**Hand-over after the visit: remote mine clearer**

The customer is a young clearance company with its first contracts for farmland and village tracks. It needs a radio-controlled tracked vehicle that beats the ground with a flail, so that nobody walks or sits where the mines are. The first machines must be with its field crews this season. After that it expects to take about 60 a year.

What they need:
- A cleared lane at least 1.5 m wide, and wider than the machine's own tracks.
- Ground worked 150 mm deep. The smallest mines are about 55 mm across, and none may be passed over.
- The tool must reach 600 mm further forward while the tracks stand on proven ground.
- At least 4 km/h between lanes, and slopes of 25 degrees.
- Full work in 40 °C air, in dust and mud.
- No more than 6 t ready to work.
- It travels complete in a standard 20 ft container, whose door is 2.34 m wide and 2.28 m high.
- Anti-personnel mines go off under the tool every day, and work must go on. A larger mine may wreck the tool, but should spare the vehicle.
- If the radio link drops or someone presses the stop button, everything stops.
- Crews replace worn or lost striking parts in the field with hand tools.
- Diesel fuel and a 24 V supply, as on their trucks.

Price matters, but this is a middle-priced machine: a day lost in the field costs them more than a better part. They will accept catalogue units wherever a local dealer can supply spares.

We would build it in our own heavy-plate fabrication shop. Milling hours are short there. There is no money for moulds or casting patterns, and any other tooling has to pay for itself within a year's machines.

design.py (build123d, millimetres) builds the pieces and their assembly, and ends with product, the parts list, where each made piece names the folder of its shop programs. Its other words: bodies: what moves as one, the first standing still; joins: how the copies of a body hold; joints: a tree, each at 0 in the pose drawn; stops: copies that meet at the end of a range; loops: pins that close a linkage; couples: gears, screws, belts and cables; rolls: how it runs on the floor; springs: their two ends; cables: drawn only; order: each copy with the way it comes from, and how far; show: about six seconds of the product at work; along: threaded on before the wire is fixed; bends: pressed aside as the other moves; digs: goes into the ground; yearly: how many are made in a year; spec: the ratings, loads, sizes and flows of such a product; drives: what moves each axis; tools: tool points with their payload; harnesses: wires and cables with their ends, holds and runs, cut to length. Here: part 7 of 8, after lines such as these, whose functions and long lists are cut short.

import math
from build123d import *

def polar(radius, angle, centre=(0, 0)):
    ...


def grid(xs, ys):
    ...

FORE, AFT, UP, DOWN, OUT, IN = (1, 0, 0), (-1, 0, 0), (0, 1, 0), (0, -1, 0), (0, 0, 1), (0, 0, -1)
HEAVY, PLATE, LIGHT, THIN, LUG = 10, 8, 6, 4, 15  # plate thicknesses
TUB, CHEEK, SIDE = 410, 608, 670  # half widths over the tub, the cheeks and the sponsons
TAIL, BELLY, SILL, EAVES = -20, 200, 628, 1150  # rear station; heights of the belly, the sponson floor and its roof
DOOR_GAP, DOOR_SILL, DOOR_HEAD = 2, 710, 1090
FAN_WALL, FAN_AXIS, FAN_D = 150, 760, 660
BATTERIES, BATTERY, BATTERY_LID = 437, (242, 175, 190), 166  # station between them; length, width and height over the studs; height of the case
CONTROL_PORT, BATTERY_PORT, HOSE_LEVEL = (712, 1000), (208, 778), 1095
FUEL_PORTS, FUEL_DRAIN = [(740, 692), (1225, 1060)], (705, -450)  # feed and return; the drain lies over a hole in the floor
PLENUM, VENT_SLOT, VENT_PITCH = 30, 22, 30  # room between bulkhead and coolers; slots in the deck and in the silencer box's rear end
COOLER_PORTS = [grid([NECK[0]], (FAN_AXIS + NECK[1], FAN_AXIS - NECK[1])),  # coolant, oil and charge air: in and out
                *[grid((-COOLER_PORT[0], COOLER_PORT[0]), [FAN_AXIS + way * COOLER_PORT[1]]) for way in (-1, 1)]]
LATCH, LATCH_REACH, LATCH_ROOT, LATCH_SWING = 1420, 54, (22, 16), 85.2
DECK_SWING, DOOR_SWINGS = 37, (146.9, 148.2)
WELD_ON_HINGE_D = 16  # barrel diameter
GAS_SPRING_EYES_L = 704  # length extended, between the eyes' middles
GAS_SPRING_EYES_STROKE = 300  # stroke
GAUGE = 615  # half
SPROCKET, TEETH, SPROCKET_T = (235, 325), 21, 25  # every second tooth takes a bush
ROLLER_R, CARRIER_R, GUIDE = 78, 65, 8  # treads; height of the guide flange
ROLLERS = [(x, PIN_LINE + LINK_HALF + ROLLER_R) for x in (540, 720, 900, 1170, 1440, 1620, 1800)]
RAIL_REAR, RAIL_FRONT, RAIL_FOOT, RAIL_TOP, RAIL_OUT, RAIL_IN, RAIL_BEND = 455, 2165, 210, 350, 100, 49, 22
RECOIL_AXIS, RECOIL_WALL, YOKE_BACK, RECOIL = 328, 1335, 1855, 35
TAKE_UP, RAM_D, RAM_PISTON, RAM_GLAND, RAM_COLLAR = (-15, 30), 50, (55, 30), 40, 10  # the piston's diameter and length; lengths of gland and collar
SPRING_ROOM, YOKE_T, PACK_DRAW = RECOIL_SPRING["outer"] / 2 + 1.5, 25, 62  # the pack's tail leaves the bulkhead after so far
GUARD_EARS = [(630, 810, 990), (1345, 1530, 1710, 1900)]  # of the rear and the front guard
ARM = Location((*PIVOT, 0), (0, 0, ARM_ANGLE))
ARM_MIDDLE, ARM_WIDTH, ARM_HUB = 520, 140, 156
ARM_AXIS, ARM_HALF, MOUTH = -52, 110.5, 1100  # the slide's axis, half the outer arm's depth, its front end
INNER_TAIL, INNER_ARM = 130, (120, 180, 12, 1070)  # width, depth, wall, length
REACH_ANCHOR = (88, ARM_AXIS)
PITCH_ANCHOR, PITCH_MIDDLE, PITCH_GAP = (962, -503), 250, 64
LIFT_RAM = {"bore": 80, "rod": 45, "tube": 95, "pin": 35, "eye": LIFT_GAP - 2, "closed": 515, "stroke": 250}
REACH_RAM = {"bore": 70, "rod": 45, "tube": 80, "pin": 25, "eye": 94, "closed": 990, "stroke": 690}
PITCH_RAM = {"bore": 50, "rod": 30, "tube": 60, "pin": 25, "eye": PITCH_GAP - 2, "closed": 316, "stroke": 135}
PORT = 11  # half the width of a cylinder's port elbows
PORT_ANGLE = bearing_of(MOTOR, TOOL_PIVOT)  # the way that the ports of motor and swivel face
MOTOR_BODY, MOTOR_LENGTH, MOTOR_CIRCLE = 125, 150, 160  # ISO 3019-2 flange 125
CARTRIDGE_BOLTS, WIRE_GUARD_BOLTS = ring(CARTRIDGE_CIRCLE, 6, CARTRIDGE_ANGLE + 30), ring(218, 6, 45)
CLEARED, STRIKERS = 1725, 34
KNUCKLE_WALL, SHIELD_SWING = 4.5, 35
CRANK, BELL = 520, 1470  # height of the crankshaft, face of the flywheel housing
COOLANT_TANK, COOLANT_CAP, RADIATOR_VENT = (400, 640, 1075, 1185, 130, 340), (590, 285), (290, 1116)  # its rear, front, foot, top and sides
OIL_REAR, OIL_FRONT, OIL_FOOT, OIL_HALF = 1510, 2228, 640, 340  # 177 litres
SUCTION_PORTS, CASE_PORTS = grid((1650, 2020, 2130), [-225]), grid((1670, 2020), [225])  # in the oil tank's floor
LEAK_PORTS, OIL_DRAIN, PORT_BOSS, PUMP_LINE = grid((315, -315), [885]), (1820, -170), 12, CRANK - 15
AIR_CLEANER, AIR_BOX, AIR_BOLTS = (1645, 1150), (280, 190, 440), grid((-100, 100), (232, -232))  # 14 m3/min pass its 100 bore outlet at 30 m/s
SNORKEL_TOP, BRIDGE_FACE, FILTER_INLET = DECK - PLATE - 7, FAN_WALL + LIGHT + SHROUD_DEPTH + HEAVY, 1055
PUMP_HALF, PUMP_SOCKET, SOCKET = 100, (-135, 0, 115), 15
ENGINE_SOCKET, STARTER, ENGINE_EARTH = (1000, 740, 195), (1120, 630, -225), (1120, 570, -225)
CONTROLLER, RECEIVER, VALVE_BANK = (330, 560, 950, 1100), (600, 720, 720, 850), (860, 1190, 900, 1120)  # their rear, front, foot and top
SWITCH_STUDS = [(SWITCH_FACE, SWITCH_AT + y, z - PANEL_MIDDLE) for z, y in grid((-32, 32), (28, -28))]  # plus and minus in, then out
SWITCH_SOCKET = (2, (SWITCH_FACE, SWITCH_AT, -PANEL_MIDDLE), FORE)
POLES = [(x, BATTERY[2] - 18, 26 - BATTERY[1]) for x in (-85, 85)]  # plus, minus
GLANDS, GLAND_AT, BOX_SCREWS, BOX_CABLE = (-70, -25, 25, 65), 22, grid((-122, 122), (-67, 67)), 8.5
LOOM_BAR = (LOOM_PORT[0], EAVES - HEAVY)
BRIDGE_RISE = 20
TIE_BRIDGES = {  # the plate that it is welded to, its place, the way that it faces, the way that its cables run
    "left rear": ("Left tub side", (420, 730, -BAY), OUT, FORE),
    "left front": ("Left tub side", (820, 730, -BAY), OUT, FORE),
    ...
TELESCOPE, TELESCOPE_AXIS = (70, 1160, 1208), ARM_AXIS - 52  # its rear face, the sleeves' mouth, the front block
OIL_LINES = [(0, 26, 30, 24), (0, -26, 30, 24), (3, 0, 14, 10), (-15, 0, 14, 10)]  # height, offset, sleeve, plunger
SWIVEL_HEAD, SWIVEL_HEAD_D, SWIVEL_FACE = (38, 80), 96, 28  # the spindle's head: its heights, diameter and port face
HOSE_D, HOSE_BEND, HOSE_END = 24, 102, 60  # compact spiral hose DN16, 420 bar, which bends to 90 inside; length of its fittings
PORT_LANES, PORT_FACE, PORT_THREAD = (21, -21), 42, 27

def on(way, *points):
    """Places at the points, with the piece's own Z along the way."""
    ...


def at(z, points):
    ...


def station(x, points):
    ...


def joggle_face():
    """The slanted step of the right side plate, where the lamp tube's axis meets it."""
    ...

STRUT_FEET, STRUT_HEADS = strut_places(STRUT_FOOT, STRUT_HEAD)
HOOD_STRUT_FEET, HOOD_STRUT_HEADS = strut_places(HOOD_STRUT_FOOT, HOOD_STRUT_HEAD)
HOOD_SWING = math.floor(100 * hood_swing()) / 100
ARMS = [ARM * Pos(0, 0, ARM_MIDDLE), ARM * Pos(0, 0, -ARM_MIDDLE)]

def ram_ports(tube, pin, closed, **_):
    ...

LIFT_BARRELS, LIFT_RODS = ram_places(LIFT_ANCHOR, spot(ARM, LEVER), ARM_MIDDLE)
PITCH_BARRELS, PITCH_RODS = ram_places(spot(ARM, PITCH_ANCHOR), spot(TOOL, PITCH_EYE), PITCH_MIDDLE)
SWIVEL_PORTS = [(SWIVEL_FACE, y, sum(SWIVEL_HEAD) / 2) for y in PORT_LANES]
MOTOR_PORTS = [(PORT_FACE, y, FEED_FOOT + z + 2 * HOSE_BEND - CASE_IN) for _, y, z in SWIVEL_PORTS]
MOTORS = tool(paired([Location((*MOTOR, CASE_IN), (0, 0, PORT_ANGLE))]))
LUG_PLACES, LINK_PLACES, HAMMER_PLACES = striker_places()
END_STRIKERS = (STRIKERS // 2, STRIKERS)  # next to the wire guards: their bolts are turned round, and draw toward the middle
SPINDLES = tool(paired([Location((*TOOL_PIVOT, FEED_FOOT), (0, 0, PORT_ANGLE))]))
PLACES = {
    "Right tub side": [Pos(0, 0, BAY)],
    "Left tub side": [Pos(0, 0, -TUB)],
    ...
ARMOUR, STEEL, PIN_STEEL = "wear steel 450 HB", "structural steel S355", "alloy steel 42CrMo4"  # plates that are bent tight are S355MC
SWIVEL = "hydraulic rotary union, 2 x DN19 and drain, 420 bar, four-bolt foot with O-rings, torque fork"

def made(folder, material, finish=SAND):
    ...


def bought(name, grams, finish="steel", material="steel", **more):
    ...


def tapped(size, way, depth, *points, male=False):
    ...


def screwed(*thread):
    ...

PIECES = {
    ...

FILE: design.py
    "Swivel spindle": bought(SWIVEL, 3500, "zinc steel", threads=tapped(PORT_THREAD, AFT, 16, *SWIVEL_PORTS)),
    "Swivel peg": made("swivel_peg", STEEL),
    "Hose end": bought("crimped hose fitting DN16 with swivelling stud M27 x 2, ISO 6149, 420 bar", 260, "zinc steel",
            threads=screwed(PORT_THREAD, IN, 14, (0, 0, 0))),
}

# What moves: the body's name, how many such bodies there are, and the pieces that they share out in turn
MOVING = [
    ("door 1", 1, ["Rear door"]),
    ("door 2", 1, ["Front door"]),
    ("door 3", 1, ["Left rear door"]),
    ("door 4", 1, ["Left front door"]),
    ("door", 4, ["Hinge door half", "Lock barrel"]),
    ("lock", 4, ["Lock cam"]),
    ("deck", 1, ["Deck", "Deck stop", "Deck handle", "Deck lip", "Silencer box", "Box end", "Box grille", "Vent cap", "Cap end", "Intake guard", "Guard foot", "Guard screw", "Guard lid",
        "Beacon guard", "Exhaust cowl", "Intake seal", "Precleaner", "Precleaner bolt",
        "Beacon", "Beacon screw"]),
    ("hood", 1, ["Hood", "Hump", "Hump grille", "Handle"]),
    ("latch", 2, ["Lid latch"]),
    ("strut rod", 2, ["Strut rod"]),
    ("strut rod 1", 1, ["Strut lock"]),
    ("strut tube", 2, ["Strut tube"]),
    ("hood strut rod", 2, ["Hood strut rod"]),
    ("hood strut tube", 2, ["Hood strut tube"]),
    ("sprocket", 2, ["Drive hub", "Sprocket", "Sprocket bolt"]),
    ("roller", 14, ["Track roller", "Roller bush"]),
    ("carrier", 2, ["Carrier roller", "Carrier bush"]),
    ("idler", 2, ["Idler bush", "Idler disc", "Idler ring", "Idler hub"]),
    ("idler yoke", 2, ["Idler axle", "Idler slide", "Yoke back", "Grease ram"]),
    ("adjuster", 2, ["Grease cylinder", "Recoil nut"]),
    ("arms", 1, ["Arm side", "Root doubler", "Arm top", "Arm bottom", "Arm keel", "Collar strap", "Collar", "Arm hub", "Arm bush", "Mouth pad",
        "Mouth pad screw", "Reach barrel", "Lever pin", "Lever clip", "Reach anchor pin", "Reach clip", "Oil sleeves",
        "Sleeve bolt", "Mouth shim", "Side liner", "Lever boss", "Lever screw"]),
    ("yoke", 1, ["Inner arm", "Tail pad", "Tail pad screw", "Head cheek", "Head crown", "Head nose", "Crown bolt", "Crown nut", "Wrist hub", "Wrist bush",
        "Head bolt", "Cross beam", "Pitch lug", "Reach rod", "Reach rod pin", "Pitch anchor pin", "Pitch anchor clip",
        "Oil plungers", "Plunger bolt", "Tail shim", "Feed block", "Feed bolt", "Swivel housing", "Thrust plate", "Head shim", "Tongue shim"]),
    ("lift barrel", 2, ["Lift barrel"]),
    ("lift rod", 2, ["Lift rod", "Grease nipple"]),
    ("pitch barrel", 2, ["Pitch barrel"]),
    ("pitch rod", 2, ["Pitch rod"]),
    ("tool", 1, ["Pitch rod pin", "Pitch rod clip", "Outer wall", "Inner wall", "Upper rim", "Lower rim", "Back wall", "Motor hood", "Motor floor",
        "Hood end", "Pivot rib", "Pitch rib", "Wrist pin", "Pin keeper", "Keeper bolt", "Cover post", "Skid sleeve",
        "Right chain cover", "Left chain cover", "Cover screw", "Bearing cartridge", "Bearing cap", "Bearing cap screw",
        "Locating ring", "Cartridge bolt", "Rotor seal", "Bearing outer ring", "Wire guard", "Wire guard bolt",
        "Rotor motor", "Motor bolt", "Motor nut", "Drive chain", "Chain tensioner", "Tensioner bolt", "Curtain chain",
        "Curtain rod", "Curtain collar", "Curtain hanger", "Roller hanger", "Depth axle", "Depth bolt", "Wall knuckle",
        "Hinge rod", "Hinge washer", "Hinge bolt", "Spring lug", "Spring pin", "Spring clip", "Spring arbor",
        "Left shield spring", "Right shield spring", "Spring sleeve", "Nose web", "Nose top", "Nose skid", "Nose boss",
        "Cross bar", "Cross bar sole", "Nose pin", "Nose washer", "Nose bolt", "Front rim", "Cover seat", "Cover gasket", "Case plug", "Case breather",
        "Motor hatch", "Motor hatch bolt", "Swivel spindle", "Swivel peg", "Hose end", "Axle flag"]),
    ("rotor", 1, ["Rotor tube", "Rotor plug", "Stub shaft", "Stub screw", "Rotor key", "Bearing inner ring", "Right rotor wheel",
        "Left rotor wheel", "Rotor clip", "Striker lug", "Striker bolt", "Striker bush", "Striker nut", "End striker bolt", "End striker nut"]),
    ("rotor motor", 2, ["Motor shaft", "Motor clip"]),
    ("rotor motor 1", 1, ["Right motor wheel"]),
    ("rotor motor 2", 1, ["Left motor wheel"]),
    ("link", 34, ["Striker link"]),
    ("hammer", 34, ["Hammer", "Hammer pin", "Hammer bush", "Hammer nut"]),
    ("depth roller", 1, ["Depth tube", "Depth plug", "Depth bush"]),
    ("shield", 1, ["Shield skin", "Shield side", "Shield knuckle", "Shield stop", "Buffer bracket", "Shield buffer", "Buffer nut"]),
    ("crankshaft", 1, ["Flywheel", "Pump coupling", "Coupling bolt", "Pump shaft"]),
    ("fan", 1, ["Fan"]),
]


def every(*pieces):
    return [f"{piece}-{k + 1}" for piece in pieces for k in range(len(PLACES[piece]))]


def share(piece, k, parts=2):
    """The copies of a piece that belong to the k-th of so many like units; 0 is the right-hand one."""
    count = len(PLACES[piece]) // parts
    return every(piece)[k * count:(k + 1) * count]


def place_of(copy):
    piece, _, number = copy.rpartition("-")
    return PLACES[piece][int(number) - 1]


def world(x, y, z=0):
    """A point or direction of the side view in the product's frame."""
    return [round(-z, 5), round(-x, 5), round(y, 5)]


def point_on(copy, *point):
    return world(*(place_of(copy) * Pos(*point or (0, 0, 0))).position)


def way_of(copy, way):
    plane = Plane(place_of(copy))
    return world(*plane.from_local_coords(way) - plane.origin)


BODIES = {"hull": ["Right tub side-1"]}
for body, count, members in MOVING:
    for k in range(count):
        BODIES.setdefault(f"{body} {k + 1}" if count > 1 else body, []).extend(copy for piece in members for copy in share(piece, k, count))
for k, lid in enumerate(("deck", "hood")):
    BODIES[lid] += [copy for piece in ("Lid end", "Lid wear plate", "Lid knuckle", "Latch keeper", "Strut head pin", "Strut head clip")
                    for copy in share(piece, k)]
BODIES["deck"].append(every("Tie bridge")[-1])


def joined(how, host, *pieces):
    """Joins each copy of the pieces to the copies of the host that it is fitted to."""
    joins = []
    for piece in pieces:
        ours, theirs = every(piece), every(host)
        count = max(len(ours), len(theirs))
        joins += [[ours[k * len(ours) // count], theirs[k * len(theirs) // count], how] for k in range(count)]
    return joins


def welded(host, *pieces):
    return joined("weld", host, *pieces)


def welded_each_side(host, *pieces):
    return [[copy, f"{side} {host}-1", "weld"] for k, side in enumerate(SIDES) for piece in pieces for copy in share(piece, k)]


SIDES = ("Right", "Left")
DOORS = every("Rear door", "Front door", "Left rear door", "Left front door")
EARS = {f"{piece}-{k + 1}": share("Guard ear", k, 4)[some] for k in range(4)
        for piece, some in (("Rear guard", slice(len(GUARD_EARS[0]))), ("Front guard", slice(len(GUARD_EARS[0]), None)))}
JOINS = [  # all welds are MAG fillet welds, those on stainless steel with 309L wire
    *[join for side in SIDES for join in welded(f"{side} tub side", "Belly plate", "Nose plate", "Rear plate", "Fan bulkhead",
            "Pump bulkhead", f"{side} floor", f"{side} roof")],
    *[join for side in SIDES for join in welded(f"{side} side plate", f"{side} floor", f"{side} roof")],
    *welded("Belly plate", "Nose plate", "Rear plate", "Fan bulkhead", "Pump bulkhead"),
    *welded("Fan bulkhead", "Cooler spacer", "Plenum shelf", "Plenum side"),
    *welded("Fan shroud", "Shroud foot", "Fan bridge"),
    *welded("Nose plate", "Tow eye"),
    *welded("Left roof", "Aerial mast"),
    *welded("Right roof", "Mast pad"),
    *welded("Loom bar", "Right tub side", "Left tub side", "Heat shield"),
    *welded("Left tub side", "Heat shield"),
    *[[copy, f"{plate}-1", "weld"] for (plate, *_), copy in zip(TIE_BRIDGES.values(), every("Tie bridge"))],
    *welded_each_side("tub side", "Inner boss", "Engine bearer", "Tank ledge", "Lift saddle"),
    *[[pin, f"{side} tub side-1", "weld"] for pin, side in zip(every("Strut foot pin"), 2 * SIDES)],
    *welded_each_side("side plate", "Outer boss", "Lamp tube", "Lock tab", "Hinge pin half", "Lift saddle"),
    *welded_each_side("floor", "Lift saddle"),
    *welded("Lift saddle", "Lift lug"),
    *[[half, leaf, "weld"] for k, leaf in enumerate(DOORS) for half in share("Hinge door half", k, 4)],
    *[[slat, post, "weld"] for slat, post in grid(every("Louvre slat"), every("Louvre post"))],
    *welded("Deck", "Silencer box", "Box end", "Box grille", "Beacon guard", "Exhaust cowl", "Deck stop", "Deck handle", "Deck lip"),
    *welded("Silencer box", "Box end", "Box grille", "Vent cap"),
    *welded("Vent cap", "Cap end"),
    *welded("Intake guard", "Guard lid", "Guard foot"),
    *welded("Hump", "Hood", "Hump grille", "Handle"),
    *welded("Lid end", "Lid knuckle", "Lid wear plate"),
    *[[copy, lid, "weld"] for k, lid in enumerate(every("Deck", "Hood"))
      for copy in share("Lid end", k) + share("Latch keeper", k) + share("Strut head pin", k)],
    ["Strut lock-1", "Strut rod-1", "crimp"],  # the gas spring comes with the tube's foot closed on its rod
    ["Lid hinge-1", "Rear plate-1", "weld"], ["Lid hinge-2", "Nose plate-1", "weld"],
    *[join for side in SIDES for join in welded(f"{side} rail", "Rear frame roof", "Front frame roof", "Recoil bulkhead", "Rail tie")],
    *[[guard, ear, "weld"] for guard, ears in EARS.items() for ear in ears],
    *[[copy, f"{SIDES[1 - k]} rail-{k + 1}", "weld"] for k in (0, 1) for piece in ("Outrigger", "Drive plate") for copy in share(piece, k)],
    *[[seat, f"{SIDES[k]} rail-{k + 1}", "weld"] for k, seat in enumerate(every("Rod seat"))],
    *[[copy, f"{side} rail-{k + 1}", "weld"] for k in (0, 1) for copy, side in zip(share("Guide strip", k), SIDES)],
    *welded("Outrigger", "Outrigger flange"),
    *welded("Drive plate", "Upper drive rib", "Lower drive rib"),
    *[[f"{piece}-{k + 1}", share("Outrigger", k)[0], "weld"] for k in (0, 1) for piece in ("Drive plate", "Upper drive rib", "Lower drive rib")],
    *welded("Idler disc", "Idler hub", "Idler ring"),  # MAG, preheated; the ring is stitched in its bore, through the discs' holes, clear of the treads
    *welded("Yoke back", "Idler slide"),
    *welded("Arm side", "Arm top", "Arm bottom", "Arm keel", "Arm hub", "Root doubler", "Collar", "Lever boss"),
    *joined("glue", "Arm side", "Side liner"),
    *[[strap, collar, "weld"] for k in (0, 1) for strap, collar in grid(share("Collar strap", k), share("Collar", k))],
    *welded("Head cheek", "Head crown", "Head nose", "Wrist hub", "Thrust plate"),
    *welded("Head nose", "Crown nut"),
    ["Cross beam-1", "Head cheek-2", "weld"], ["Cross beam-1", "Head cheek-3", "weld"],
    *welded("Cross beam", "Pitch lug"),
    *welded("Back wall", "Inner wall", "Hood end", "Pivot rib", "Pitch rib", "Curtain hanger", "Wall knuckle", "Roller hanger"),
    *welded("Inner wall", "Upper rim", "Lower rim", "Front rim", "Motor hood", "Motor floor", "Cover post", "Skid sleeve", "Motor nut"),
    *welded("Outer wall", "Upper rim", "Lower rim", "Front rim", "Cover seat", "Skid sleeve"),
    *welded("Front rim", "Upper rim", "Lower rim"),
    *welded("Upper rim", "Lower rim"),
    *welded("Cover seat", "Cover post"),
    *welded("Hood end", "Motor hood", "Motor floor", "Swivel peg"),
    *[[collar, share("Curtain hanger", k)[0], "weld"] for k, collar in enumerate(every("Curtain collar"))],
    *joined("clamp", "Curtain rod", "Curtain collar"),
    *welded("Pivot rib", "Roller hanger"),
    *welded("Depth tube", "Depth plug"),
    *welded("Depth axle", "Axle flag"),
    *joined("press", "Depth plug", "Depth bush"),
    *welded("Rotor tube", "Rotor plug", "Striker lug"),
    *welded("Shield skin", "Shield side", "Shield knuckle"),
    *welded("Shield side", "Buffer bracket"),
    ["Shield stop-1", "Shield knuckle-1", "weld"], ["Shield stop-2", "Shield knuckle-3", "weld"],
    *welded("Motor hood", "Spring lug"),
    *welded("Nose web", "Nose top", "Nose skid", "Nose boss", "Cross bar"),
    *welded("Cross bar sole", "Cross bar", "Nose skid"),
    *welded("Oil tank shell", "Oil tank back", "Oil tank front", "Oil tank lid", "Suction socket"),
    *welded("Oil tank lid", "Oil tank back", "Oil tank front"),
    *[[boss, f"{wall}-1", "weld"] for boss, wall in zip(every("Tank boss"), ["Oil tank back"] * 2 + ["Oil tank shell", "Fuel tank floor"]
            + ["Fuel tank back"] * 2)],
    *welded("Fuel tank shell", "Fuel tank step", "Fuel tank floor"),
    *welded("Fuel tank step", "Fuel tank floor"),
    *welded("Fuel tank face", "Fuel tank shell", "Fuel tank step", "Fuel tank floor"),
    *welded("Fuel tank back", "Fuel tank shell", "Fuel tank step", "Fuel tank floor", "Fuel tank pad"),
    *welded("Left floor", "Battery stop"),
    *joined("press", "Track roller", "Roller bush"),
    *joined("press", "Carrier roller", "Carrier bush"),
    *joined("press", "Idler hub", "Idler bush"),
    *joined("press", "Arm hub", "Arm bush"),
    *joined("press", "Wrist hub", "Wrist bush"),
    *joined("press", "Bearing cartridge", "Rotor seal"),
    *joined("press", "Stub shaft", "Bearing inner ring"),
    *[[f"{side} rotor wheel-1", stub, "press"] for side, stub in zip(SIDES, every("Stub shaft"))],
    *joined("press", "Lamp sleeve", "Lamp tube", "Lamp"),
    *joined("press", "Filler seal", "Fuel tank shell", "Fuel filler"),
    *joined("glue", "Fuel tank step", "Pole guard"),
    *joined("glue", "Deck", "Intake seal"),
    *[[copy, f"{side} shield spring-1", "press"] for k, side in enumerate(SIDES) for copy in share("Spring sleeve", k)],
    *joined("linked", "Curtain rod", "Curtain chain"),
]


def hinge(name, host, body, copy, way=OUT, **more):
    """A hinge through the origin of a copy; unless a way is given it lies across the machine, and a positive angle raises the front."""
    return {"name": name, "type": "hinge", "on": host, "moves": body, "at": point_on(copy), "axis": world(*way), **more}


def slide(name, host, body, copy, travel, way=FORE):
    return {"name": name, "type": "slide", "on": host, "moves": body, "at": point_on(copy), "axis": way_of(copy, way), "range": travel}


def ram_travel(barrels, rods, closed, stroke, **_):
    out = (rods[0].position - barrels[0].position).length - closed
    return [-out, stroke - out]


ACROSS = world(*OUT)
STRUT_TRAVEL, HOOD_STRUT_TRAVEL = [ram_travel(*eyes, GAS_SPRING_EYES_L - GAS_SPRING_EYES_STROKE, GAS_SPRING_EYES_STROKE)
                                   for eyes in ((STRUT_FEET, STRUT_HEADS), (HOOD_STRUT_FEET, HOOD_STRUT_HEADS))]
UNLATCHED = {"latch 1": LATCH_SWING, "latch 2": LATCH_SWING}
JOINTS = [
    hinge("right track", "hull", "sprocket 1", "Sprocket-1", IN),
    hinge("left track", "hull", "sprocket 2", "Sprocket-2", IN),
    hinge("lift", "hull", "arms", "Arm hub-1", range=[-10, 30]),
    slide("extension", "arms", "yoke", "Reach rod-1", [0, REACH_RAM["stroke"]]),
    hinge("pitch", "yoke", "tool", "Wrist hub-1", range=[-25, 15]),
    hinge("rotor", "tool", "rotor", "Rotor plug-1", IN),
    hinge("depth roller", "tool", "depth roller", "Depth axle-1", IN),
    hinge("shield", "tool", "shield", "Hinge rod-1", range=[0, SHIELD_SWING]),
    hinge("crankshaft", "hull", "crankshaft", "Flywheel-1", FORE),
    hinge("fan", "hull", "fan", "Fan-1", FORE),
    hinge("deck", "hull", "deck", "Lid hinge-1", range=[0, DECK_SWING], after=UNLATCHED, holds_by=["Strut tube-1", "Strut rod-1"]),
    hinge("hood", "hull", "hood", "Lid hinge-2", IN, range=[0, HOOD_SWING], after=UNLATCHED, holds_by=["Hood strut tube-1", "Hood strut rod-1"]),
    *[hinge(f"roller {k}", "hull", f"roller {k}", f"Track roller-{k}", IN) for k in range(1, 2 * len(ROLLERS) + 1)],
]
for k, (way, swing) in enumerate(grid((FORE, AFT), DOOR_SWINGS), 1):
    JOINTS += [hinge(f"door {k}", "hull", f"door {k}", f"Hinge ring-{2 * k}", way, at=point_on(f"Hinge ring-{2 * k}", 0, 0, WELD_ON_HINGE_D / 2),
                     range=[0, swing], after={f"lock {k}": 90}, holds_by="hand"),
               hinge(f"lock {k}", f"door {k}", f"lock {k}", f"Lock cam-{k}", range=[0, 90], holds_by=[f"Lock barrel-{k}", f"Lock cam-{k}"])]
LOOPS = []
for k in (1, 2):
    JOINTS += [
        slide(f"recoil {k}", "hull", f"adjuster {k}", f"Grease cylinder-{k}", [-RECOIL, 0], OUT),
        {**slide(f"take-up {k}", f"adjuster {k}", f"idler yoke {k}", f"Grease ram-{k}", list(TAKE_UP), OUT),
         "holds_by": [f"Grease cylinder-{k}", f"Grease ram-{k}"]},
        hinge(f"idler {k}", f"idler yoke {k}", f"idler {k}", f"Idler axle-{k}", IN),
        hinge(f"carrier {k}", "hull", f"carrier {k}", f"Carrier roller-{k}", IN),
        hinge(f"lift barrel {k}", "hull", f"lift barrel {k}", f"Lift barrel-{k}"),
        slide(f"lift rod {k}", f"lift barrel {k}", f"lift rod {k}", f"Lift rod-{k}", ram_travel(LIFT_BARRELS, LIFT_RODS, **LIFT_RAM)),
        hinge(f"pitch barrel {k}", "yoke", f"pitch barrel {k}", f"Pitch barrel-{k}"),
        slide(f"pitch rod {k}", f"pitch barrel {k}", f"pitch rod {k}", f"Pitch rod-{k}", ram_travel(PITCH_BARRELS, PITCH_RODS, **PITCH_RAM)),
        hinge(f"rotor motor {k}", "tool", f"rotor motor {k}", f"Motor shaft-{k}", IN),
        hinge(f"latch {k}", "hull", f"latch {k}", f"Lid latch-{k}", (FORE, AFT)[k - 1],
                at=point_on(f"Lid latch-{k}", LATCH_ROOT[0], 0, LATCH_ROOT[1]),
              range=[0, LATCH_SWING], holds_by=[f"Lid latch-{k}", f"Latch keeper-{k}"]),  # a hand stretches it over its keepers
        hinge(f"strut rod {k}", "hull", f"strut rod {k}", f"Strut foot pin-{k}"),
        slide(f"strut tube {k}", f"strut rod {k}", f"strut tube {k}", f"Strut tube-{k}", STRUT_TRAVEL, AFT),
        hinge(f"hood strut rod {k}", "hull", f"hood strut rod {k}", f"Strut foot pin-{k + 2}"),
        slide(f"hood strut tube {k}", f"hood strut rod {k}", f"hood strut tube {k}", f"Hood strut tube-{k}", HOOD_STRUT_TRAVEL, AFT),
    ]
    LOOPS += [{"between": [f"lift rod {k}", "arms"], "at": point_on(f"Lift rod-{k}"), "axis": ACROSS},
              {"between": [f"pitch rod {k}", "tool"], "at": point_on(f"Pitch rod-{k}"), "axis": ACROSS},
              {"between": [f"strut tube {k}", "deck"], "at": point_on(f"Strut tube-{k}"), "axis": ACROSS},
              {"between": [f"hood strut tube {k}", "hood"], "at": point_on(f"Hood strut tube-{k}"), "axis": ACROSS}]
LANE = 900
ROLLED = {f"{body} {k + 1}": math.degrees(LANE / radius)
        for body, count, radius in (("roller", 2 * len(ROLLERS), ROLLER_R), ("carrier", 2, -CARRIER_R)) for k in range(count)}
FLUNG = {}
for k, (lug, link, hammer) in enumerate(zip(LUG_PLACES, LINK_PLACES, HAMMER_PLACES), 1):
    JOINTS += [hinge(f"link {k}", "rotor", f"link {k}", f"Striker bush-{k}", slack=True),
            hinge(f"hammer {k}", f"link {k}", f"hammer {k}", f"Hammer-{k}", slack=True)]
    swing = (link.inverse() * lug).orientation.Z
    FLUNG[f"link {k}"] = max(-115, min(115, swing))
    FLUNG[f"hammer {k}"] = (hammer.inverse() * link).orientation.Z + swing - FLUNG[f"link {k}"]


def put(way, travel, *pieces, unit=(0, 1), own=False):
    """Steps for the copies of the pieces, which come from the way given for the right side, or, with own, from that way in their own frame."""
    steps = []
    for piece in pieces:
        by_way = {}
        for copy in share(piece, *unit) if piece in PLACES else [piece]:
            side = -1 if place_of(copy).position.Z < 0 or copy.startswith("Left ") and not place_of(copy).position.Z else 1
            by_way.setdefault(tuple(way_of(copy, way) if own else world(way[0], way[1], side * way[2])), []).append(copy)
        steps += [{"put": names, "from": list(start), "travel": travel} for start, names in by_way.items()]
    return steps


def along_axis(*pieces, travel=60, unit=(0, 1)):
    """Steps for bolts, pins and bushes, which come along their own axis."""
    return put(OUT, travel, *pieces, unit=unit, own=True)


def led(piece, *moves, along=0):
    """Steps for copies that go round a corner, the foremost first. The moves lead out from a place on the right side, after so far along its own axis."""
    return [{"put": [copy], "path": [way_of(copy, (0, 0, along))] * bool(along)
             + [world(x, y, math.copysign(1, place_of(copy).position.Z) * z) for x, y, z in moves]}
            for copy in sorted(every(piece), key=lambda copy: -round(place_of(copy).position.X))]


def singly(steps):
    return [{**step, "put": [copy]} for step in steps for copy in step["put"]]


def together(way, travel, *copies):
    return [{**put(way, travel, copies[0])[0], "put": list(copies)}]


def built(name, first, *steps):
    """A group that is built aside, starting with one copy."""
    return [{"group": name, "steps": [{"put": [first]}, *[step for some in steps for step in some]]}]


def fitted(name, way, travel):
    return [{"put": [f"@{name}"], "from": way, "travel": travel}]


def hull_steps():
    return [
        {"put": ["Belly plate-1"]},
        *put(UP, 300, "Nose plate", "Rear plate", "Fan bulkhead", "Pump bulkhead"),
        *put(AFT, 50, "Cooler spacer", "Plenum shelf", "Plenum side"),
        *put(OUT, 300, "Right tub side", "Left tub side", "Right floor", "Left floor", "Inner boss"),
        *put(IN, 100, "Engine bearer", "Tank ledge", "Strut foot pin"),
        *put(UP, 200, "Lift saddle", "Lift lug", "Battery stop"),
        *put(FORE, 200, "Tow eye"),
        *put(OUT, 300, "Right side plate", "Left side plate", "Outer boss", "Lamp tube"),
        *put(IN, 60, "Lock tab"),
        *put(UP, 200, "Right roof", "Left roof", "Aerial mast", "Mast pad"),
        *singly(along_axis(*every("Tie bridge")[:-2])),
        *put(UP, 200, "Loom bar", "Heat shield"),
        *put(OUT, 30, "Hose grommet", "Cable grommet", "Loom grommet"),
    ]


def track_steps(k):
    n, unit, outside = k + 1, (k, 2), world(0, 0, 1 - 2 * k)
    steps = [
        *built(f"track frame {n}", f"Left rail-{n}",
               [{"put": [f"Recoil bulkhead-{n}"], "from": ACROSS, "travel": 200}],
               put(AFT, 60, "Rail tie", unit=unit), put(OUT, 200, "Right rail", unit=unit, own=True),
               put(FORE, 400, "Guide strip", unit=unit), put(UP, 200, "Rear frame roof", "Front frame roof", unit=unit),
               put(IN, 100, "Drive plate", "Upper drive rib", "Lower drive rib", "Outrigger", "Outrigger flange", unit=unit),
               put(OUT, 100, "Rod seat", "Seat bolt", unit=unit),
               together(OUT, 300, f"Travel motor-{n}", f"Drive hub-{n}"), along_axis("Drive bolt", unit=unit),
               built(f"carrier {n}", f"Carrier roller-{n}", along_axis("Carrier bush", unit=unit),
                     along_axis(f"Roller axle-{n * (len(ROLLERS) + 1)}", f"Carrier block-{2 * n - 1}", travel=200),
                             put(IN, 60, f"Carrier block-{2 * n}", own=True)),
               fitted(f"carrier {n}", world(*UP), 200), along_axis("Carrier bolt", unit=unit)),
        *fitted(f"track frame {n}", outside, 400),
        *along_axis("Frame bolt", travel=300, unit=unit),
        *put(OUT, 200, "Sprocket", "Sprocket bolt", unit=unit),
        {"group": f"recoil pack {n}", "steps": [{"put": [f"Grease cylinder-{n}", f"Grease ram-{n}"]},  # in the press
                                                *put(AFT, 600, "Recoil spring", "Recoil seat", "Recoil nut", unit=unit)]},
        {"put": [f"@recoil pack {n}"], "path": [world(PACK_DRAW, 0), world(0, (RAIL_FOOT + RAIL_TOP) / 2 - RECOIL_AXIS), world(900, 0)]},
        *built(f"idler {n}", f"Idler hub-{n}",
               put(IN, 150, f"Idler disc-{2 * n}", own=True), along_axis(f"Idler ring-{n}", f"Idler disc-{2 * n - 1}", travel=150),
               along_axis("Idler bush", "Idler axle", travel=200, unit=unit),
               along_axis(f"Idler slide-{2 * n - 1}"), put(IN, 60, f"Idler slide-{2 * n}", own=True),
               put(AFT, 100, "Yoke back", unit=unit)),
        *fitted(f"idler {n}", world(*FORE), 1100),
        *along_axis("Grease hatch", "Hatch screw", travel=45, unit=unit),
    ]
    for j in range(len(ROLLERS)):
        m = k * len(ROLLERS) + j + 1
        steps += [*built(f"roller {m}", f"Track roller-{m}", along_axis(f"Roller bush-{2 * m - 1}", f"Roller bush-{2 * m}"),
                         along_axis(f"Roller axle-{m + k}", f"Roller block-{2 * m - 1}", travel=200), put(IN, 60, f"Roller block-{2 * m}", own=True)),
                  *fitted(f"roller {m}", world(*DOWN), 250)]
    return [
        *steps,
        *along_axis("Roller bolt", unit=unit),
        *[step for guard in share("Rear guard", k) + share("Front guard", k)
          for step in built(guard.lower(), guard, along_axis(*EARS[guard])) + fitted(guard.lower(), world(*DOWN), 200)],
        *along_axis("Guard bolt", unit=unit),
        {"put": [f"Track chain-{n}"], "in_place": "wound"},
        *put(UP, 25, "Track shoe", unit=unit, own=True),
        *along_axis("Shoe bolt", travel=25, unit=unit),
    ]


def arm_steps(k):
    n, unit, right, left = k + 1, (k, 2), 2 * k + 1, 2 * k + 2
    return [
        *together(FORE, 1500, f"Lift barrel-{n}", f"Lift rod-{n}"),
        *along_axis("Grease nipple", travel=20, unit=unit),
        *put(OUT, 250, "Lift anchor pin", unit=unit),
        *along_axis("Lift anchor clip", travel=10, unit=unit),
        *built(f"arm {n}", f"Arm side-{left}",
               [{"put": [f"{piece}-{n}"], "from": ACROSS, "travel": 200} for piece in ("Arm top", "Arm bottom", "Arm keel", "Arm hub")],
               along_axis(f"Arm side-{right}", f"Root doubler-{right}", f"Collar-{right}"),
                       put(IN, 60, f"Root doubler-{left}", f"Collar-{left}", own=True),
               along_axis("Collar strap", "Lever boss", "Arm bush", unit=unit),
               put(FORE, 1200, "Oil sleeves", unit=unit, own=True), along_axis("Sleeve bolt", unit=unit),
               [{"put": [f"Reach barrel-{n}", f"Reach rod-{n}"], "path": [way_of("Arm side-1", move) for move in ((0, 12, 0), (1100, 0, 0))]}],
               put(OUT, 200, "Reach anchor pin", unit=unit), along_axis("Reach clip", unit=unit), put(FORE, 300, "Side liner", unit=unit, own=True)),
        *fitted(f"arm {n}", world(*FORE), 1100),
        *along_axis("Arm pin", "Pin washer", "Pin bolt", "Pin plug", travel=270, unit=unit),
        *put(OUT, 250, "Lever pin", unit=unit),
        *along_axis("Lever clip", travel=10, unit=unit),
        *built(f"inner arm {n}", f"Inner arm-{n}", along_axis("Tail shim", "Tail pad", "Tail pad screw", unit=unit)),
        *fitted(f"inner arm {n}", way_of("Arm side-1", FORE), 1100),
        *put(OUT, 200, "Reach rod pin", unit=unit),
        *put(FORE, 200, "Mouth shim", "Mouth pad", unit=unit, own=True),
        *along_axis("Mouth pad screw", unit=unit),
        *put(FORE, 900, "Oil plungers", unit=unit, own=True),
    ]


def yoke_steps():
    return [
        *led("Lever screw", (-120, 70, 0), (0, 0, 350), along=30),
        *built("yoke", "Cross beam-1", put(DOWN, 200, "Pitch lug", own=True),
               put(OUT, 200, "Head cheek-2", "Head cheek-3", "Head crown", "Head nose", "Crown nut", "Wrist hub", "Thrust plate", "Head cheek-1", "Head cheek-4"),
               along_axis("Wrist bush", "Crown bolt")),
        *fitted("yoke", way_of("Arm side-1", FORE), 400),
        *[{"put": every(shim), "path": [way_of("Arm side-1", move) for move in ((ahead, 0, 0), (0, -400, 0))]}
          for shim, ahead in (("Tongue shim", 155), ("Head shim", 50))],
        *along_axis("Head bolt", travel=25),
        *along_axis("Plunger bolt"),
        *[step for n in (1, 2) for step in together(DOWN, 200, f"Pitch barrel-{n}", f"Pitch rod-{n}")],
        *put(IN, 120, "Pitch anchor pin"),
        *along_axis("Pitch anchor clip", travel=10),
    ]


def swivel_steps(k):
    """All goes in through the motor's hatch: the feed block up and inward through the hood's end, the swivel up until its fork takes the peg."""
    n, side = k + 1, 1 - 2 * k
    hatch = world(-300, 0, 0)
    return [
        *[{"put": [copy], "path": [way_of(copy, (0, 0, 50)), hatch]} for copy in share("Hose end", k + 2, 4)[::side]],
        {"put": [f"Feed block-{n}"], "path": [world(0, 0, side * 36), world(12, -80, 0), world(0, 0, side * 30), hatch]},
        {"group": f"swivel {n}", "steps": [{"put": [f"Swivel housing-{n}", f"Swivel spindle-{n}"]}, *along_axis("Hose end", unit=(k, 4))]},
        {"put": [f"@swivel {n}"], "path": [world(*polar(25, PORT_ANGLE)), world(17, -55, 0), world(0, 0, side * 55), hatch]},
    ]

def tool_steps():
    strikers = []
    usual, turned_round = [zip(every(f"{kind} bolt"), every(f"{kind} nut")) for kind in ("Striker", "End striker")]
    for n in range(1, STRIKERS + 1):
        bolt, nut = next(turned_round if n in END_STRIKERS else usual)
        strikers += [*built(f"striker {n}", f"Striker link-{n}", along_axis(f"Hammer bush-{n}"), put(FORE, 60, f"Hammer-{n}", own=True),
                            along_axis(f"Hammer pin-{n}", f"Hammer nut-{n}", f"Striker bush-{n}")),
                     *fitted(f"striker {n}", world(math.copysign(1, Plane(LUG_PLACES[n - 1]).x_dir.X), 0), 200),
                     *put(FORE, 60, nut, own=True), *along_axis(bolt, travel=52)]
    return [
        *built("rotor", "Rotor tube-1", along_axis("Rotor plug"), put(FORE, 80, "Striker lug", own=True), strikers, put(OUT, 60, "Wire guard")),
        *built("depth roller", "Depth tube-1", put(OUT, 100, "Depth plug", "Depth bush")),
        *built("shield", "Shield skin-1", put(AFT, 60, "Shield knuckle", "Shield stop", own=True), put(OUT, 100, "Shield side", "Buffer bracket"),
               put(IN, 30, "Shield buffer", own=True), along_axis("Buffer nut")),
        *built("nose guard", "Cross bar-1", put(IN, 60, "Cross bar sole", own=True), put(OUT, 150, "Nose web", "Nose boss"), along_axis("Nose top", "Nose skid")),
        *built("flail", "Back wall-1",
               put(AFT, 200, "Pitch rib", "Pivot rib", "Hood end", "Curtain hanger"), put(IN, 60, "Roller hanger"), put(UP, 60, "Wall knuckle"),
               put(OUT, 400, "Swivel peg", "Motor floor", "Motor hood"),
               *[built(f"inner wall {n}", f"Inner wall-{n}", along_axis("Motor nut", "Cover post", "Skid sleeve", unit=(n - 1, 2)))
                 + fitted(f"inner wall {n}", world(0, 0, side), 400) for n, side in ((1, 1), (2, -1))],
               put(OUT, 400, "Upper rim", "Lower rim", "Front rim", "Cover seat", "Outer wall"), along_axis("Case plug", "Case breather"),
               put(UP, 100, "Spring lug"),
               along_axis("Curtain collar"), put(OUT, 1700, "Curtain rod"), [{"put": every("Curtain chain"), "in_place": "threaded"}],
               fitted("rotor", world(*FORE), 800),
               [{"put": [copy], "path": [way_of(copy, (0, 0, 40)), world(-x / 10, -y / 10), way_of(copy, (0, 0, 120))]}
                for copy, (x, y) in zip(every("Wire guard bolt"), 2 * WIRE_GUARD_BOLTS)],
               along_axis("Stub shaft", "Stub screw", "Bearing cartridge", "Cartridge bolt", "Rotor seal", "Locating ring-1", travel=160),
               *[together(OUT, 150, f"Bearing outer ring-{n}", f"Bearing inner ring-{n}")
                       + together(OUT, 350, f"Rotor motor-{n}", f"Motor shaft-{n}") for n in (1, 2)],
               put(OUT, 150, "Rotor key"),
               along_axis("Locating ring-2", "Bearing cap", "Bearing cap screw", travel=100),
               put(OUT, 150, "Motor bolt", "Right rotor wheel", "Left rotor wheel", "Right motor wheel", "Left motor wheel", "Rotor clip",
                       "Motor clip"),
               put(OUT, 120, "Chain tensioner", "Tensioner bolt"), [{"put": every("Drive chain"), "in_place": "wound"}],
               put(OUT, 60, "Cover gasket", "Right chain cover", "Left chain cover", "Cover screw"),
               fitted("shield", world(*polar(1, 25)), 700), put(OUT, 1900, "Hinge rod"), along_axis("Hinge washer", "Hinge bolt"),
               *[built(f"spring {n}", f"{side} shield spring-1", along_axis("Spring arbor", unit=(n - 1, 2)),
                       put(OUT, 80, "Spring sleeve", unit=(n - 1, 2), own=True))
                 + fitted(f"spring {n}", world(*UP), 150) for n, side in enumerate(SIDES, 1)],
               put(OUT, 160, "Spring pin"), along_axis("Spring clip", travel=10),
               fitted("depth roller", world(*DOWN), 200), built("depth axle", "Depth axle-1", along_axis("Axle flag")),
               fitted("depth axle", ACROSS, 900), along_axis("Depth bolt"),
               fitted("nose guard", world(*polar(1, -14)), 300), along_axis("Nose pin", "Nose washer", "Nose bolt", travel=120)),
        *fitted("flail", world(*FORE), 500),
        *along_axis("Wrist pin", travel=200),
        *put(UP, 100, "Pin keeper"),
        *along_axis("Keeper bolt"),
        *put(IN, 120, "Pitch rod pin"),
        *along_axis("Pitch rod clip", travel=10),
        *swivel_steps(0),
        *swivel_steps(1),
        *led("Feed bolt", (-15, -60, 0), (-200, 0, 0), along=142),
        *along_axis("Motor hatch", "Motor hatch bolt", travel=30),
    ]


def power_steps():
    return [
        *built("cooling pack", "Radiator-1", put(FORE, 100, "Charge cooler", "Oil cooler")),
        *fitted("cooling pack", world(*UP), 850),
        *led("Cooler bolt", (0, 0, -150), (0, 800, 0), along=200),
        *built("fan", "Fan shroud-1", put(FORE, 100, "Shroud foot", "Fan bridge", "Fan motor", "Fan motor bolt"), put(AFT, 160, "Fan motor nut", "Fan")),
        *fitted("fan", world(*FORE), 300),
        *led("Bridge bolt", (0, 800, 0), along=150),
        *put(UP, 60, "Engine mount"),
        *led("Mount nut", (0, -40, 0), (0, 0, -150), (0, 900, 0)),
        *built("power pack", "Engine-1", put(FORE, 250, "Flywheel", "Pump coupling", "Coupling bolt", "Pump plate", "Bell bolt"),
               along_axis("Silencer saddle", "Saddle bolt"),
               together(FORE, 150, "Rotor pump-1", "Pump shaft-1"),
               singly(along_axis("Rotor pump bolt", "Travel pump", "Travel pump bolt", "Gear pump", "Gear pump bolt", travel=37))),
        *fitted("power pack", world(*UP), 1000),
        *put(UP, 200, "Engine bolt", "Silencer", "Exhaust seal"),
        {"put": every("Silencer bolt"), "path": [world(0, 30, 0), world(0, 0, -100), world(0, 400, 0)]},
        *put(UP, 250, "Silencer strap"),
        *led("Silencer nut", (0, 0, 110), (0, 400, 0), along=25),
        *built("coolant tank", "Coolant tank-1", put(DOWN, 60, "Coolant bracket"), along_axis("Coolant bolt", unit=(0, 2))),
        *fitted("coolant tank", world(*UP), 250),
        {"put": share("Coolant bolt", 1), "path": [world(0, 0, -25), world(40, 0, 0), world(0, 400, 0)]},
        *built("oil tank", "Oil tank shell-1", put(UP, 400, "Oil tank back", "Oil tank front", "Oil tank lid"),
               along_axis("Suction socket", *share("Tank boss", 0), "Drain plug-1", "Tank valve")),
        *fitted("oil tank", world(*UP), 600),
        *put(UP, 300, "Tank bolt", "Oil filter", "Oil filler", "Air cleaner", "Filter bolt"),
    ]


def sponson_steps():
    return [
        *built("relay box", "Relay tray-1", along_axis("Cable gland", "Board pillar", "Stop board", "Board screw")),
        *[{"put": [copy], "path": [world(0, 0, 25), world(-1400, 0, 0)]} for copy in every("Valve bank", "Receiver", "Controller")],
        *fitted("relay box", world(*AFT), 600),
        *along_axis("Valve bolt", "Unit bolt"),
        *along_axis("Aerial", travel=80),
        *built("fuel tank", "Fuel tank shell-1", put(DOWN, 100, "Fuel tank step", "Fuel tank floor"),
               put(IN, 100, "Fuel tank back", "Fuel tank pad"), put(OUT, 100, "Fuel tank face"),
               along_axis(*share("Tank boss", 1), "Drain plug-2", "Filler seal", "Pole guard")),
        *fitted("fuel tank", world(*AFT), 1400),
        *along_axis("Fuel tank bolt", "Fuel filler", "Lamp sleeve", "Lamp", "Arm flap", "Flap bar", "Flap screw", travel=80),
        *built("stop panel", "Stop panel-1", put(AFT, 60, "Display", "Stop button"), put(FORE, 60, "Display screw", "Stop contacts")),
        *built("switch panel", "Switch panel-1", put(FORE, 60, "Main switch"), along_axis("Switch screw")),
        *fitted("stop panel", world(*AFT), 200),
        *fitted("switch panel", world(*AFT), 200),
        *along_axis("Panel screw", "Panel bolt", "Panel nut"),
        *led("Battery", (0, DOOR_SILL - SILL - 2, 0), (0, 0, 350)),
        *built("battery strap", "Battery strap-1", along_axis(every("Tie bridge")[-2])),
        *fitted("battery strap", world(*IN), 350),
        *along_axis("Strap bolt", "Strap nut"),
    ]


def door_steps(k, leaf):
    hinges = [step for n in (2 * k + 1, 2 * k + 2) for step in together(OUT, 40, f"Hinge door half-{n}", f"Hinge ring-{n}", f"Hinge pin half-{n}")]
    lock = {"put": [f"Lock barrel-{k + 1}", f"Lock cam-{k + 1}"], "path": [world(0, -30, 0), world(0, 0, 80 if k < 2 else -80)]}
    return [lock, *put(OUT, 60, leaf), *hinges]  # the lock is screwed into the open door, and turned shut last


def cover_steps():
    # All hinges are welded on before the hull is painted; the doors then hang open, and the lids go on by their loose pins
    return [
        *put(DOWN, 100, "Belly cover", "Pump hatch"),
        *along_axis("Belly bolt"),
        *built("louvre", "Louvre post-1", put(AFT, 100, "Louvre slat", "Louvre post-2")),
        *fitted("louvre", world(*AFT), 100),
        *along_axis("Louvre bolt"),
        *[{"put": BODIES[f"strut rod {n}"] + BODIES[f"strut tube {n}"], "path": [world(0, 0, -20 * side), way_of(f"Strut rod-{n}", (-600, 0, 0))]}
          for n, side in ((1, 1), (2, -1))],
        *[step for n in (1, 2) for step in together(IN, 20, f"Hood strut rod-{n}", f"Hood strut tube-{n}")],
        *put(OUT, 20, "Strut head pin"),  # they come with the lids, and the gas springs go on with the lids held open
        *along_axis("Strut foot clip", "Strut head clip", travel=8),
        *built("deck", "Deck-1", put(AFT, 50, "Lid end-1", "Lid wear plate-1", "Deck stop"), together(AFT, 50, "Lid knuckle-1", "Lid hinge-1"),
               put(UP, 250, "Silencer box", "Box end", "Box grille", "Vent cap", "Cap end", "Beacon guard", "Exhaust cowl", *share("Latch keeper", 0)),
               along_axis(every("Tie bridge")[-1]), put(OUT, 60, "Deck handle", "Deck lip"), put(UP, 250, "Precleaner", "Beacon"),
               built("intake guard", "Intake guard-1", put(DOWN, 30, "Guard foot"), put(UP, 60, "Guard lid")),
                       fitted("intake guard", world(*UP), 250),
               along_axis("Guard screw", "Precleaner bolt", "Beacon screw", "Intake seal")),
        *fitted("deck", world(*UP), 300),
        *built("hood", "Hood-1", put(DOWN, 250, "Hump", own=True), put(IN, 60, "Hump grille", "Lid end-2", "Lid wear plate-2", own=True),
               together(FORE, 60, "Lid knuckle-2", "Lid hinge-2"), put(UP, 60, *share("Latch keeper", 1)), along_axis("Handle")),
        *fitted("hood", way_of("Hood-1", UP), 350),
        *[step for n in (1, 2) for step in together(UP, 150, f"Latch foot-{n}", f"Lid latch-{n}")],
        *along_axis("Latch screw"),
        *[{"put": every(piece), "path": [world(0, 0, 70), world(0, 150, 0), world(0, 0, 300)]} for piece in ("Relay cover", "Relay cover screw")],
        *[step for k, leaf in enumerate(DOORS) for step in door_steps(k, leaf)],
    ]


# Oil: the rotor pump and the two travel pumps work in closed loops. Each pump case drains straight to the tank by a DN25 hose, at under 2 m/s.
# One gear pump feeds the valve bank, the other the fan and then the oil cooler
def hose(diameter, *corners, bodies=("hull",), finish="black rubber", bend=0):
    """A hose along straights between the corners, bent to 3.2 diameters or more. Its last straights lie on the bodies in turn, the rest on the first."""
    corners = [Vector(corner) for corner in corners]
    ways = [(b - a).normalized() for a, b in zip(corners, corners[1:])]
    stops = [(corners[0], ways[0], 0)]
    for k, (corner, before, after) in enumerate(zip(corners[1:], ways, ways[1:])):
        setback = max(bend, 3.2 * diameter) * math.tan(math.radians(before.get_angle(after) / 2))
        stops += [(corner - before * setback, before, k), (corner + after * setback, after, k + 1)]
    stops.append((corners[-1], ways[-1], len(ways) - 1))
    carriers = [bodies[0]] * (len(ways) - len(bodies)) + list(bodies)
    kept = [stop for k, stop in enumerate(stops) if carriers[stop[2]] and (k in (0, len(stops) - 1)
            or min((stop[0] - stops[k - 1][0]).length, (stop[0] - stops[-1][0]).length) > diameter)]
    return {"d": diameter, "finish": finish, "through": [[carriers[k], world(*point), world(*way)] for point, way, k in kept]}


def in_frame(frame, *points):
    return [tuple((frame * Pos(*point)).position) for point in points]


PITCH_LINES = [(1240, -196), (1256, -168)]  # where they leave the front blocks
# The three hoses from the valve bank to the right arm rise in a bow with 70 of slack; the raised arm takes 46 of it at most
HOSE_BOW, ARM_ENTRY = [*grid((0, 45), [0]), *grid((100, 145), [80])], -90  # corners from the valve bank's face; where the hoses fall in line with an arm


def motor_hose(k, j):
    """A U of hose from the swivel's spindle to the rotor motor; it doesn't bend as the tool pitches."""
    (x, y, z), port = SWIVEL_PORTS[j], Vector(MOTOR_PORTS[j]) + Vector(FORE) * HOSE_END
    tip, bottom = x + HOSE_END, x + HOSE_END + HOSE_BEND
    return hose(HOSE_D, *in_frame(SPINDLES[k], (tip, y, z), (bottom, y, z), (bottom, y, z + 2 * HOSE_BEND)), *in_frame(MOTORS[k], port),
                bodies=("tool",), bend=HOSE_BEND)


def side_hoses(k):
    """The hoses of one side's travel motor, lift cylinder, arm and rotor motor."""
    n, side, arm = k + 1, 1 - 2 * k, "arms"
    hoses = []
    for j, way in enumerate((1, -1)):
        lane = side * (186 - 12 * way)
        hoses.append(hose(20, (1900 - 60 * way, CRANK - PUMP_HALF, side * 60), (1900 - 60 * way, 345, side * 60), (1720 - 12 * way, 345, lane),
                          (SPROCKET[0] - 28 * way, 345, lane), (SPROCKET[0] - 28 * way, 345, side * (GAUGE - RAIL_OUT - 85))))

        (x, y), lane = ram_ports(**LIFT_RAM)[j], 1030 - 15 * way
        port, ahead = in_frame(LIFT_BARRELS[k], (x + way * PORT, y, 0), (x + way * 65, y, 0))
        feed = ([(lane, HOSE_LEVEL, TUB), (lane, HOSE_LEVEL, -345), (lane, port[1], -345), (lane, port[1], -465)] if k
                else [(lane - 20 * way + 40, VALVE_BANK[2], 470), (lane - 20 * way + 40, 860, 470)])
        hoses.append(hose(14, *feed, ahead, port, bodies=("hull", None, f"lift barrel {n}")))

        def from_valves(lane, y, z):
            if not k:
                return [(VALVE_BANK[1] + ahead, y + rise, z) for ahead, rise in HOSE_BOW]
            return [(1070 + 18 * lane, HOSE_LEVEL, TUB), (1070 + 18 * lane, HOSE_LEVEL, 300 + 8 * lane),
                    (1288 + 18 * lane, HOSE_LEVEL, 8 * lane - 250),
                    (1288 + 18 * lane, HOSE_LEVEL, z + 25)]

        (x, y), z = ram_ports(**REACH_RAM)[j], 22 * j * side
        x, y = x + REACH_ANCHOR[0] - PORT, y + ARM_AXIS
        inside = in_frame(ARMS[k], (ARM_ENTRY, -62, z), (35, -62, z), (80, y, z), *[(x - 160, y, z), (x - 50, y, 0)] * j, (x, y, 0))
        hoses.append(hose(13, *from_valves(2 - j, 1025, inside[0][2]), *inside, bodies=("hull", None, *[arm] * (len(inside) - 1))))

        x, y = ram_ports(**PITCH_RAM)[j]
        tee = in_frame(ARMS[k], (*PITCH_LINES[j], -side * (130 - 12 * way)))
        behind = in_frame(ARMS[k], (1070 - 10 * way, PITCH_LINES[j][1], -side * (130 - 12 * way)),
                          (1080, -380, -side * 142) if j else (1000, -250, side * (PITCH_MIDDLE - ARM_MIDDLE)))
        port = [(x, y - 6, side * 85), (x, y, side * PORT)] if j else [(x, y + 70, 0), (x, y + 10, 0)]
        hoses.append(hose(13, *tee, *behind, *in_frame(PITCH_BARRELS[k], *port), bodies=("yoke", None, f"pitch barrel {n}")))

        lane, height = side * (300 + 16 * way), 885 - 18 * way
        inside = in_frame(ARMS[k], *[(x, TELESCOPE_AXIS, OIL_LINES[0][1] * way * side) for x in (20, TELESCOPE[0])])
        hoses.append(hose(26, (1714, CRANK + 30 - 20 * way, side * PUMP_HALF), (1714, CRANK + 30 - 20 * way, lane),
                (1312, CRANK + 30 - 20 * way, lane),
                          (1312, height, lane), (1312, height, inside[0][2]), *inside, bodies=("hull", None, arm)))

    # This arm's pitch line, which runs along the cross beam to a tee for each cylinder; the case drains of rotor motor and travel motor
    pitch, inside = [in_frame(ARMS[k], *[(x, TELESCOPE_AXIS + y, 0) for x in (entry, TELESCOPE[0])])
                     for (y, *_), entry in zip(OIL_LINES[2:], (ARM_ENTRY, -20))]
    z, y = LEAK_PORTS[k]
    return [
        *hoses,
        hose(13, *from_valves(0, 985, pitch[0][2]), *pitch, bodies=("hull", None, arm)),
        hose(13, *in_frame(ARM, *[(*PITCH_LINES[k], side * z) for z in (ARM_MIDDLE - INNER_ARM[0] / 2, 118 + 24 * k - ARM_MIDDLE)]), bodies=("yoke",)),
        *[motor_hose(k, j) for j in (0, 1)],
        hose(10, *in_frame(SPINDLES[k], *[(0, side * y, SWIVEL_PORTS[0][2]) for y in (SWIVEL_HEAD_D / 2, 100)]),
             *in_frame(MOTORS[k], *[(0, side * y, 18 - MOTOR_LENGTH) for y in (100, 50)]), bodies=("tool",)),
        hose(13, (OIL_REAR - HEAVY, y, z), (1420, y, z), (1334, y - 24, z), (1350, y - 24, inside[0][2]), *inside, bodies=("hull", None, arm)),
        hose(13, (SPROCKET[0] + 20, 293, side * (GAUGE - RAIL_OUT - 85)), (SPROCKET[0] + 20, 293, side * 215), (1570, 293, side * 215),
                (1570, 370, side * 60),
             (1570, CRANK - PUMP_HALF, side * 60)),
    ]


def cooler_hose(diameter, cooler, end, *corners, **more):
    z, y = COOLER_PORTS[cooler][end]
    return hose(diameter, (FAN_WALL - PLENUM, y, z), (BRIDGE_FACE + 10, y, z), *corners, **more)


HOSES = [
    *side_hoses(0),
    *side_hoses(1),
    cooler_hose(42, 0, 0, (400, 930, 70), (500, 930, 70)),  # coolant
    cooler_hose(42, 0, 1, (330, 640, 140), (430, 660, 125)),
    hose(10, *station(FAN_WALL - PLENUM, [RADIATOR_VENT]), *station(BRIDGE_FACE, [RADIATOR_VENT]),  # the radiator's vent, into the expansion tank's air
         *at(RADIATOR_VENT[0], grid((350, COOLANT_TANK[0]), [COOLANT_TANK[3] - 20]))),
    hose(18, (470, COOLANT_TANK[2], 315), (470, 882, 315), (470, 882, 110), (470, 820, 110)),  # fill line, to the water pump's inlet
    cooler_hose(76, 2, 0, (620, 770, -290), (800, 770, -280), (910, 870, -254), finish="aluminium"),  # charge air pipes, 72 bore
    cooler_hose(76, 2, 1, (590, 935, 200), finish="aluminium"),
    hose(108, (AIR_CLEANER[0] - AIR_BOX[0] / 2, 1105, -150), (1290, 955, -255), (960, 955, -250), finish="aluminium"),  # clean air
    hose(20, (2130, CRANK, 40), (2130, CRANK, 372), (1700, 612, 372), (1260, 612, 372), (1030, 612, 330), (1030, 775, 330), (1030, 775, 425),
            (1150, 830, 440),
         (1150, VALVE_BANK[2], 440)),  # gear pump to valves
    hose(20, (1040, VALVE_BANK[2], 440), (1040, 812, 440), (1040, 812, 290), (1440, FILTER_INLET, 290), (1780, FILTER_INLET, 290),
            (1865, FILTER_INLET, 235)),  # valves to filter
    hose(20, (2170, CRANK, -40), (2170, CRANK, -372), (1700, 560, -372), (620, 560, -372), (470, FAN_AXIS - 60, -300), (320, FAN_AXIS, -220),
            (320, FAN_AXIS, -40)),  # gear pump to fan
    cooler_hose(26, 1, 0, (320, 600, -150), (320, FAN_AXIS - 40, -15)),  # fan to oil cooler
    cooler_hose(26, 1, 1, (480, 510, 270), (1150, 510, 255), (1490, 620, 255), (1462, FILTER_INLET, 262), (1815, FILTER_INLET, 262),
                (1815, FILTER_INLET, 85), (1865, FILTER_INLET, 35)),  # oil cooler to filter
    *[hose(32, (x, PUMP_LINE, z - math.copysign(25, z)), (x, PUMP_LINE, math.copysign(half, z)))  # suction, and the pump cases' drains
      for (x, z), half in zip(SUCTION_PORTS + CASE_PORTS, (PUMP_HALF, PUMP_HALF, 40, PUMP_HALF, PUMP_HALF))],
    hose(10, (900, VALVE_BANK[2], 440), (900, 815, 440), (1000, 815, 440), (1000, 815, 365), (900, 600, 350), (420, 600, 330),
            (SPROCKET[0], 362, 330),
         (SPROCKET[0], 362, GAUGE - RAIL_OUT - 85)),  # brake release
    hose(10, *[(SPROCKET[0] - 27, 300, side * (GAUGE - RAIL_OUT - 85)) for side in (1, -1)]),
    *[hose(12, (x, y, -TUB), (x, y, -345), (x, 232, -345), (x, 232, 235), *engine)  # fuel
      for (x, y), engine in zip(FUEL_PORTS, ([(740, 470, 235), (715, 560, 205)], [(1225, 640, 235), (1225, 640, 150)]))],
]


# Supply: two 12 V batteries in series and the engine's 24 V 55 A alternator, through the two-pole main switch; 50 mm2 leads to the starter.
# +24V, 15 A fused at the main switch, feeds the stop board. LOGIC, 5 A: controller, receiver, display, lamps, beacon, speed pickups, lift transducer.
# VALVES, 10 A, runs through two relays in series, each held by one contact of the stop button and one of the receiver (STOP, 2 A).
# It feeds the controller's PWM outputs: rotor pump (2 coils), travel pumps (4), lift, extension, pitch (2 each), float, track brakes, unloading valve, engine run.
# The float valve opens both sides of the lift cylinders to the tank, so that the flail rides on its depth roller. The right lift cylinder's
# transducer tells the arms' angle, and the controller slows the tracks when the engine's load (J1939) shows that the rotor labours.
# Without VALVES the pumps centre, the float valve shuts, the spring brakes close and the engine stops.
def plug(copy, pins, point, way):
    row = Plane(on(way, point)[0]).x_dir
    return {"on": copy, "by": f"Deutsch {pins}", "at": point_on(copy, *Vector(point) + Vector(way) * SOCKET), "out": way_of(copy, way),
            "row": way_of(copy, row),
            "keyed": "by key and label"}


def end(copy, kind, point, way, **more):
    return {"on": copy, "by": kind, "at": point_on(copy, *point), "out": way_of(copy, way), **more}


def tie(name, lane, bundle=8):
    """A tie on a bridge, so far from its middle."""
    copy = f"Tie bridge-{list(TIE_BRIDGES).index(name) + 1}"
    return {"tie": copy, "at": point_on(copy, 0, lane, BRIDGE_RISE + bundle / 2 + 0.3), "along": way_of(copy, FORE)}


def on_bar(lane, z, bundle=8):
    return {"tie": "Loom bar-1", "at": world(LOOM_BAR[0] + lane, LOOM_BAR[1] - bundle / 2 - 0.3, z), "along": ACROSS}


def gland(n):
    return {"by": f"Cable gland-{n}", "at": point_on(f"Cable gland-{n}", 0, 0, 15), "along": world(*UP)}


def board(reference):
    return {"board": "Stop board-1", "ref": reference, "fitted_in_place": True, "keyed": "by coding pins"}


def harness(name, ends, *runs, after="Panel bolt-1", cover=None, **contents):
    """Each run lists ends by name, holds, free lengths in mm and points of the side view."""
    holds, laid = {}, []
    for run in runs:
        holds.update({f"h{len(holds) + k}": stop for k,
                stop in enumerate([stop for stop in run if isinstance(stop, dict) and stop not in holds.values()], 1)})
        via = [next(key for key in holds if holds[key] == stop) if isinstance(stop, dict) else world(*stop) if isinstance(stop, tuple) else stop
                for stop in run]
        laid.append({"via": via, "cover": cover} if cover else via)
    return {"name": name, "after": after, "ends": ends, "holds": holds, "runs": laid, **contents}


def heavy_lead(name, net, colour, first, last, *run, **more):
    return harness(name, {"a": first, "b": last}, ["a", *run, "b"], wires=[[net, "a.1", "b.1", f"50 mm2 {colour} flex", 55]], **more)


def cable(name, kind, diameter, first, last, cores, *run, **more):
    colours = ["brown", "blue", "black", "white", "grey", "violet", "red", "orange", "pink", "green", "yellow", "turquoise"]
    listed = [[net, str(a), str(b), colour, amps] for (net, a, b, amps), colour in zip(cores, colours)]
    return harness(name, {"a": first, "b": last}, ["a", *run, "b"],
            cables=[{"kind": kind, "d": diameter, "from": "a", "to": "b", **({"cores": listed} if cores else {})}], **more)


def wires(first_pin, unit, amps, *nets, size=0.75):
    """Wires from the controller's plug, from this pin on, to the pins of a unit."""
    return [[net, f"controller.{first_pin + k}", f"{unit}.{k + 1}", f"{size} mm2 {'brown' if 'GND' in net else 'white'}", amps]
            for k, net in enumerate(nets)]


def coils(*names):
    return [net for name in names for net in (name, f"{name}_GND")]


def switch_stud(k, way):
    return end("Main switch-1", "ring M10", SWITCH_STUDS[k], way, row=world(*FORE))


def pole(n, k, way):
    return {**end(f"Battery-{n}", "ring M8", POLES[k], UP, row=world(*UP)), "out": world(*way)}


VALVE_NETS = ["LIFT_UP", "LIFT_DOWN", "LIFT_GND", "EXTEND", "RETRACT", "EXTEND_GND", "PITCH_UP", "PITCH_DOWN", "PITCH_GND", "BRAKES", "LOAD",
        "AUX_GND"]
STOP_NETS = ["BUTTON_A", "BUTTON_B", "STOP", "STOP"]
LAMP_HOLE = joggle_face()
HARNESSES = [
    heavy_lead("Battery link", "+12V", "black", pole(1, 0, FORE), pole(2, 1, AFT), 295, (BATTERIES, 840, -465), after="Strap nut-1"),
    heavy_lead("Battery plus", "BAT+", "red", pole(2, 0, AFT), switch_stud(0, UP), 155,
               tie("batteries", 0, 12), 340, (320, 850, -575), (210, 870, -570), after="Strap nut-1"),
    heavy_lead("Battery minus", "BAT-", "black", pole(1, 1, AFT), switch_stud(1, IN), 210, (225, 780, -625), (195, 725, -640), after="Strap nut-1"),
    heavy_lead("Starter plus", "MAIN+", "red", switch_stud(2, OUT), end("Engine-1", "ring M10", STARTER, IN, row=world(*AFT)),
               350, (200, 785, -405), (270, 760, -365), tie("left rear", 6.5, 12), 415, tie("left front", 6.5, 12), 405, (1070, 660, -340),
                       after="Engine bolt-1"),
    heavy_lead("Engine earth", "GND", "black", switch_stud(3, OUT), end("Engine-1", "ring M10", ENGINE_EARTH, IN, row=world(*AFT)),
               355, (200, 755, -405), (270, 725, -365), tie("left rear", -6.5, 12), 415, tie("left front", -6.5, 12), 420, (1070, 600, -330),
                       after="Engine bolt-1"),
    cable("Supply cable", "2x2.0 cable", BOX_CABLE, plug("Main switch-1", *SWITCH_SOCKET), board("J1"), [("+24V", 1, 1, 9), ("GND", 2, 2, 9)],
          370, (240, 765, -490), (235, 795, -405), (235, 860, -368), tie("left riser", 0), 325, (215, 1100, -370), on_bar(-14, -200), 250,
          on_bar(-14, 40), 250, on_bar(-14, 280), 370, (190, 1114, 405), (215, 1070, 450), tie("right riser", 0), 320, (270, 850, 470), (300, 900, 500), (335, 900, 450), gland(1), 75),
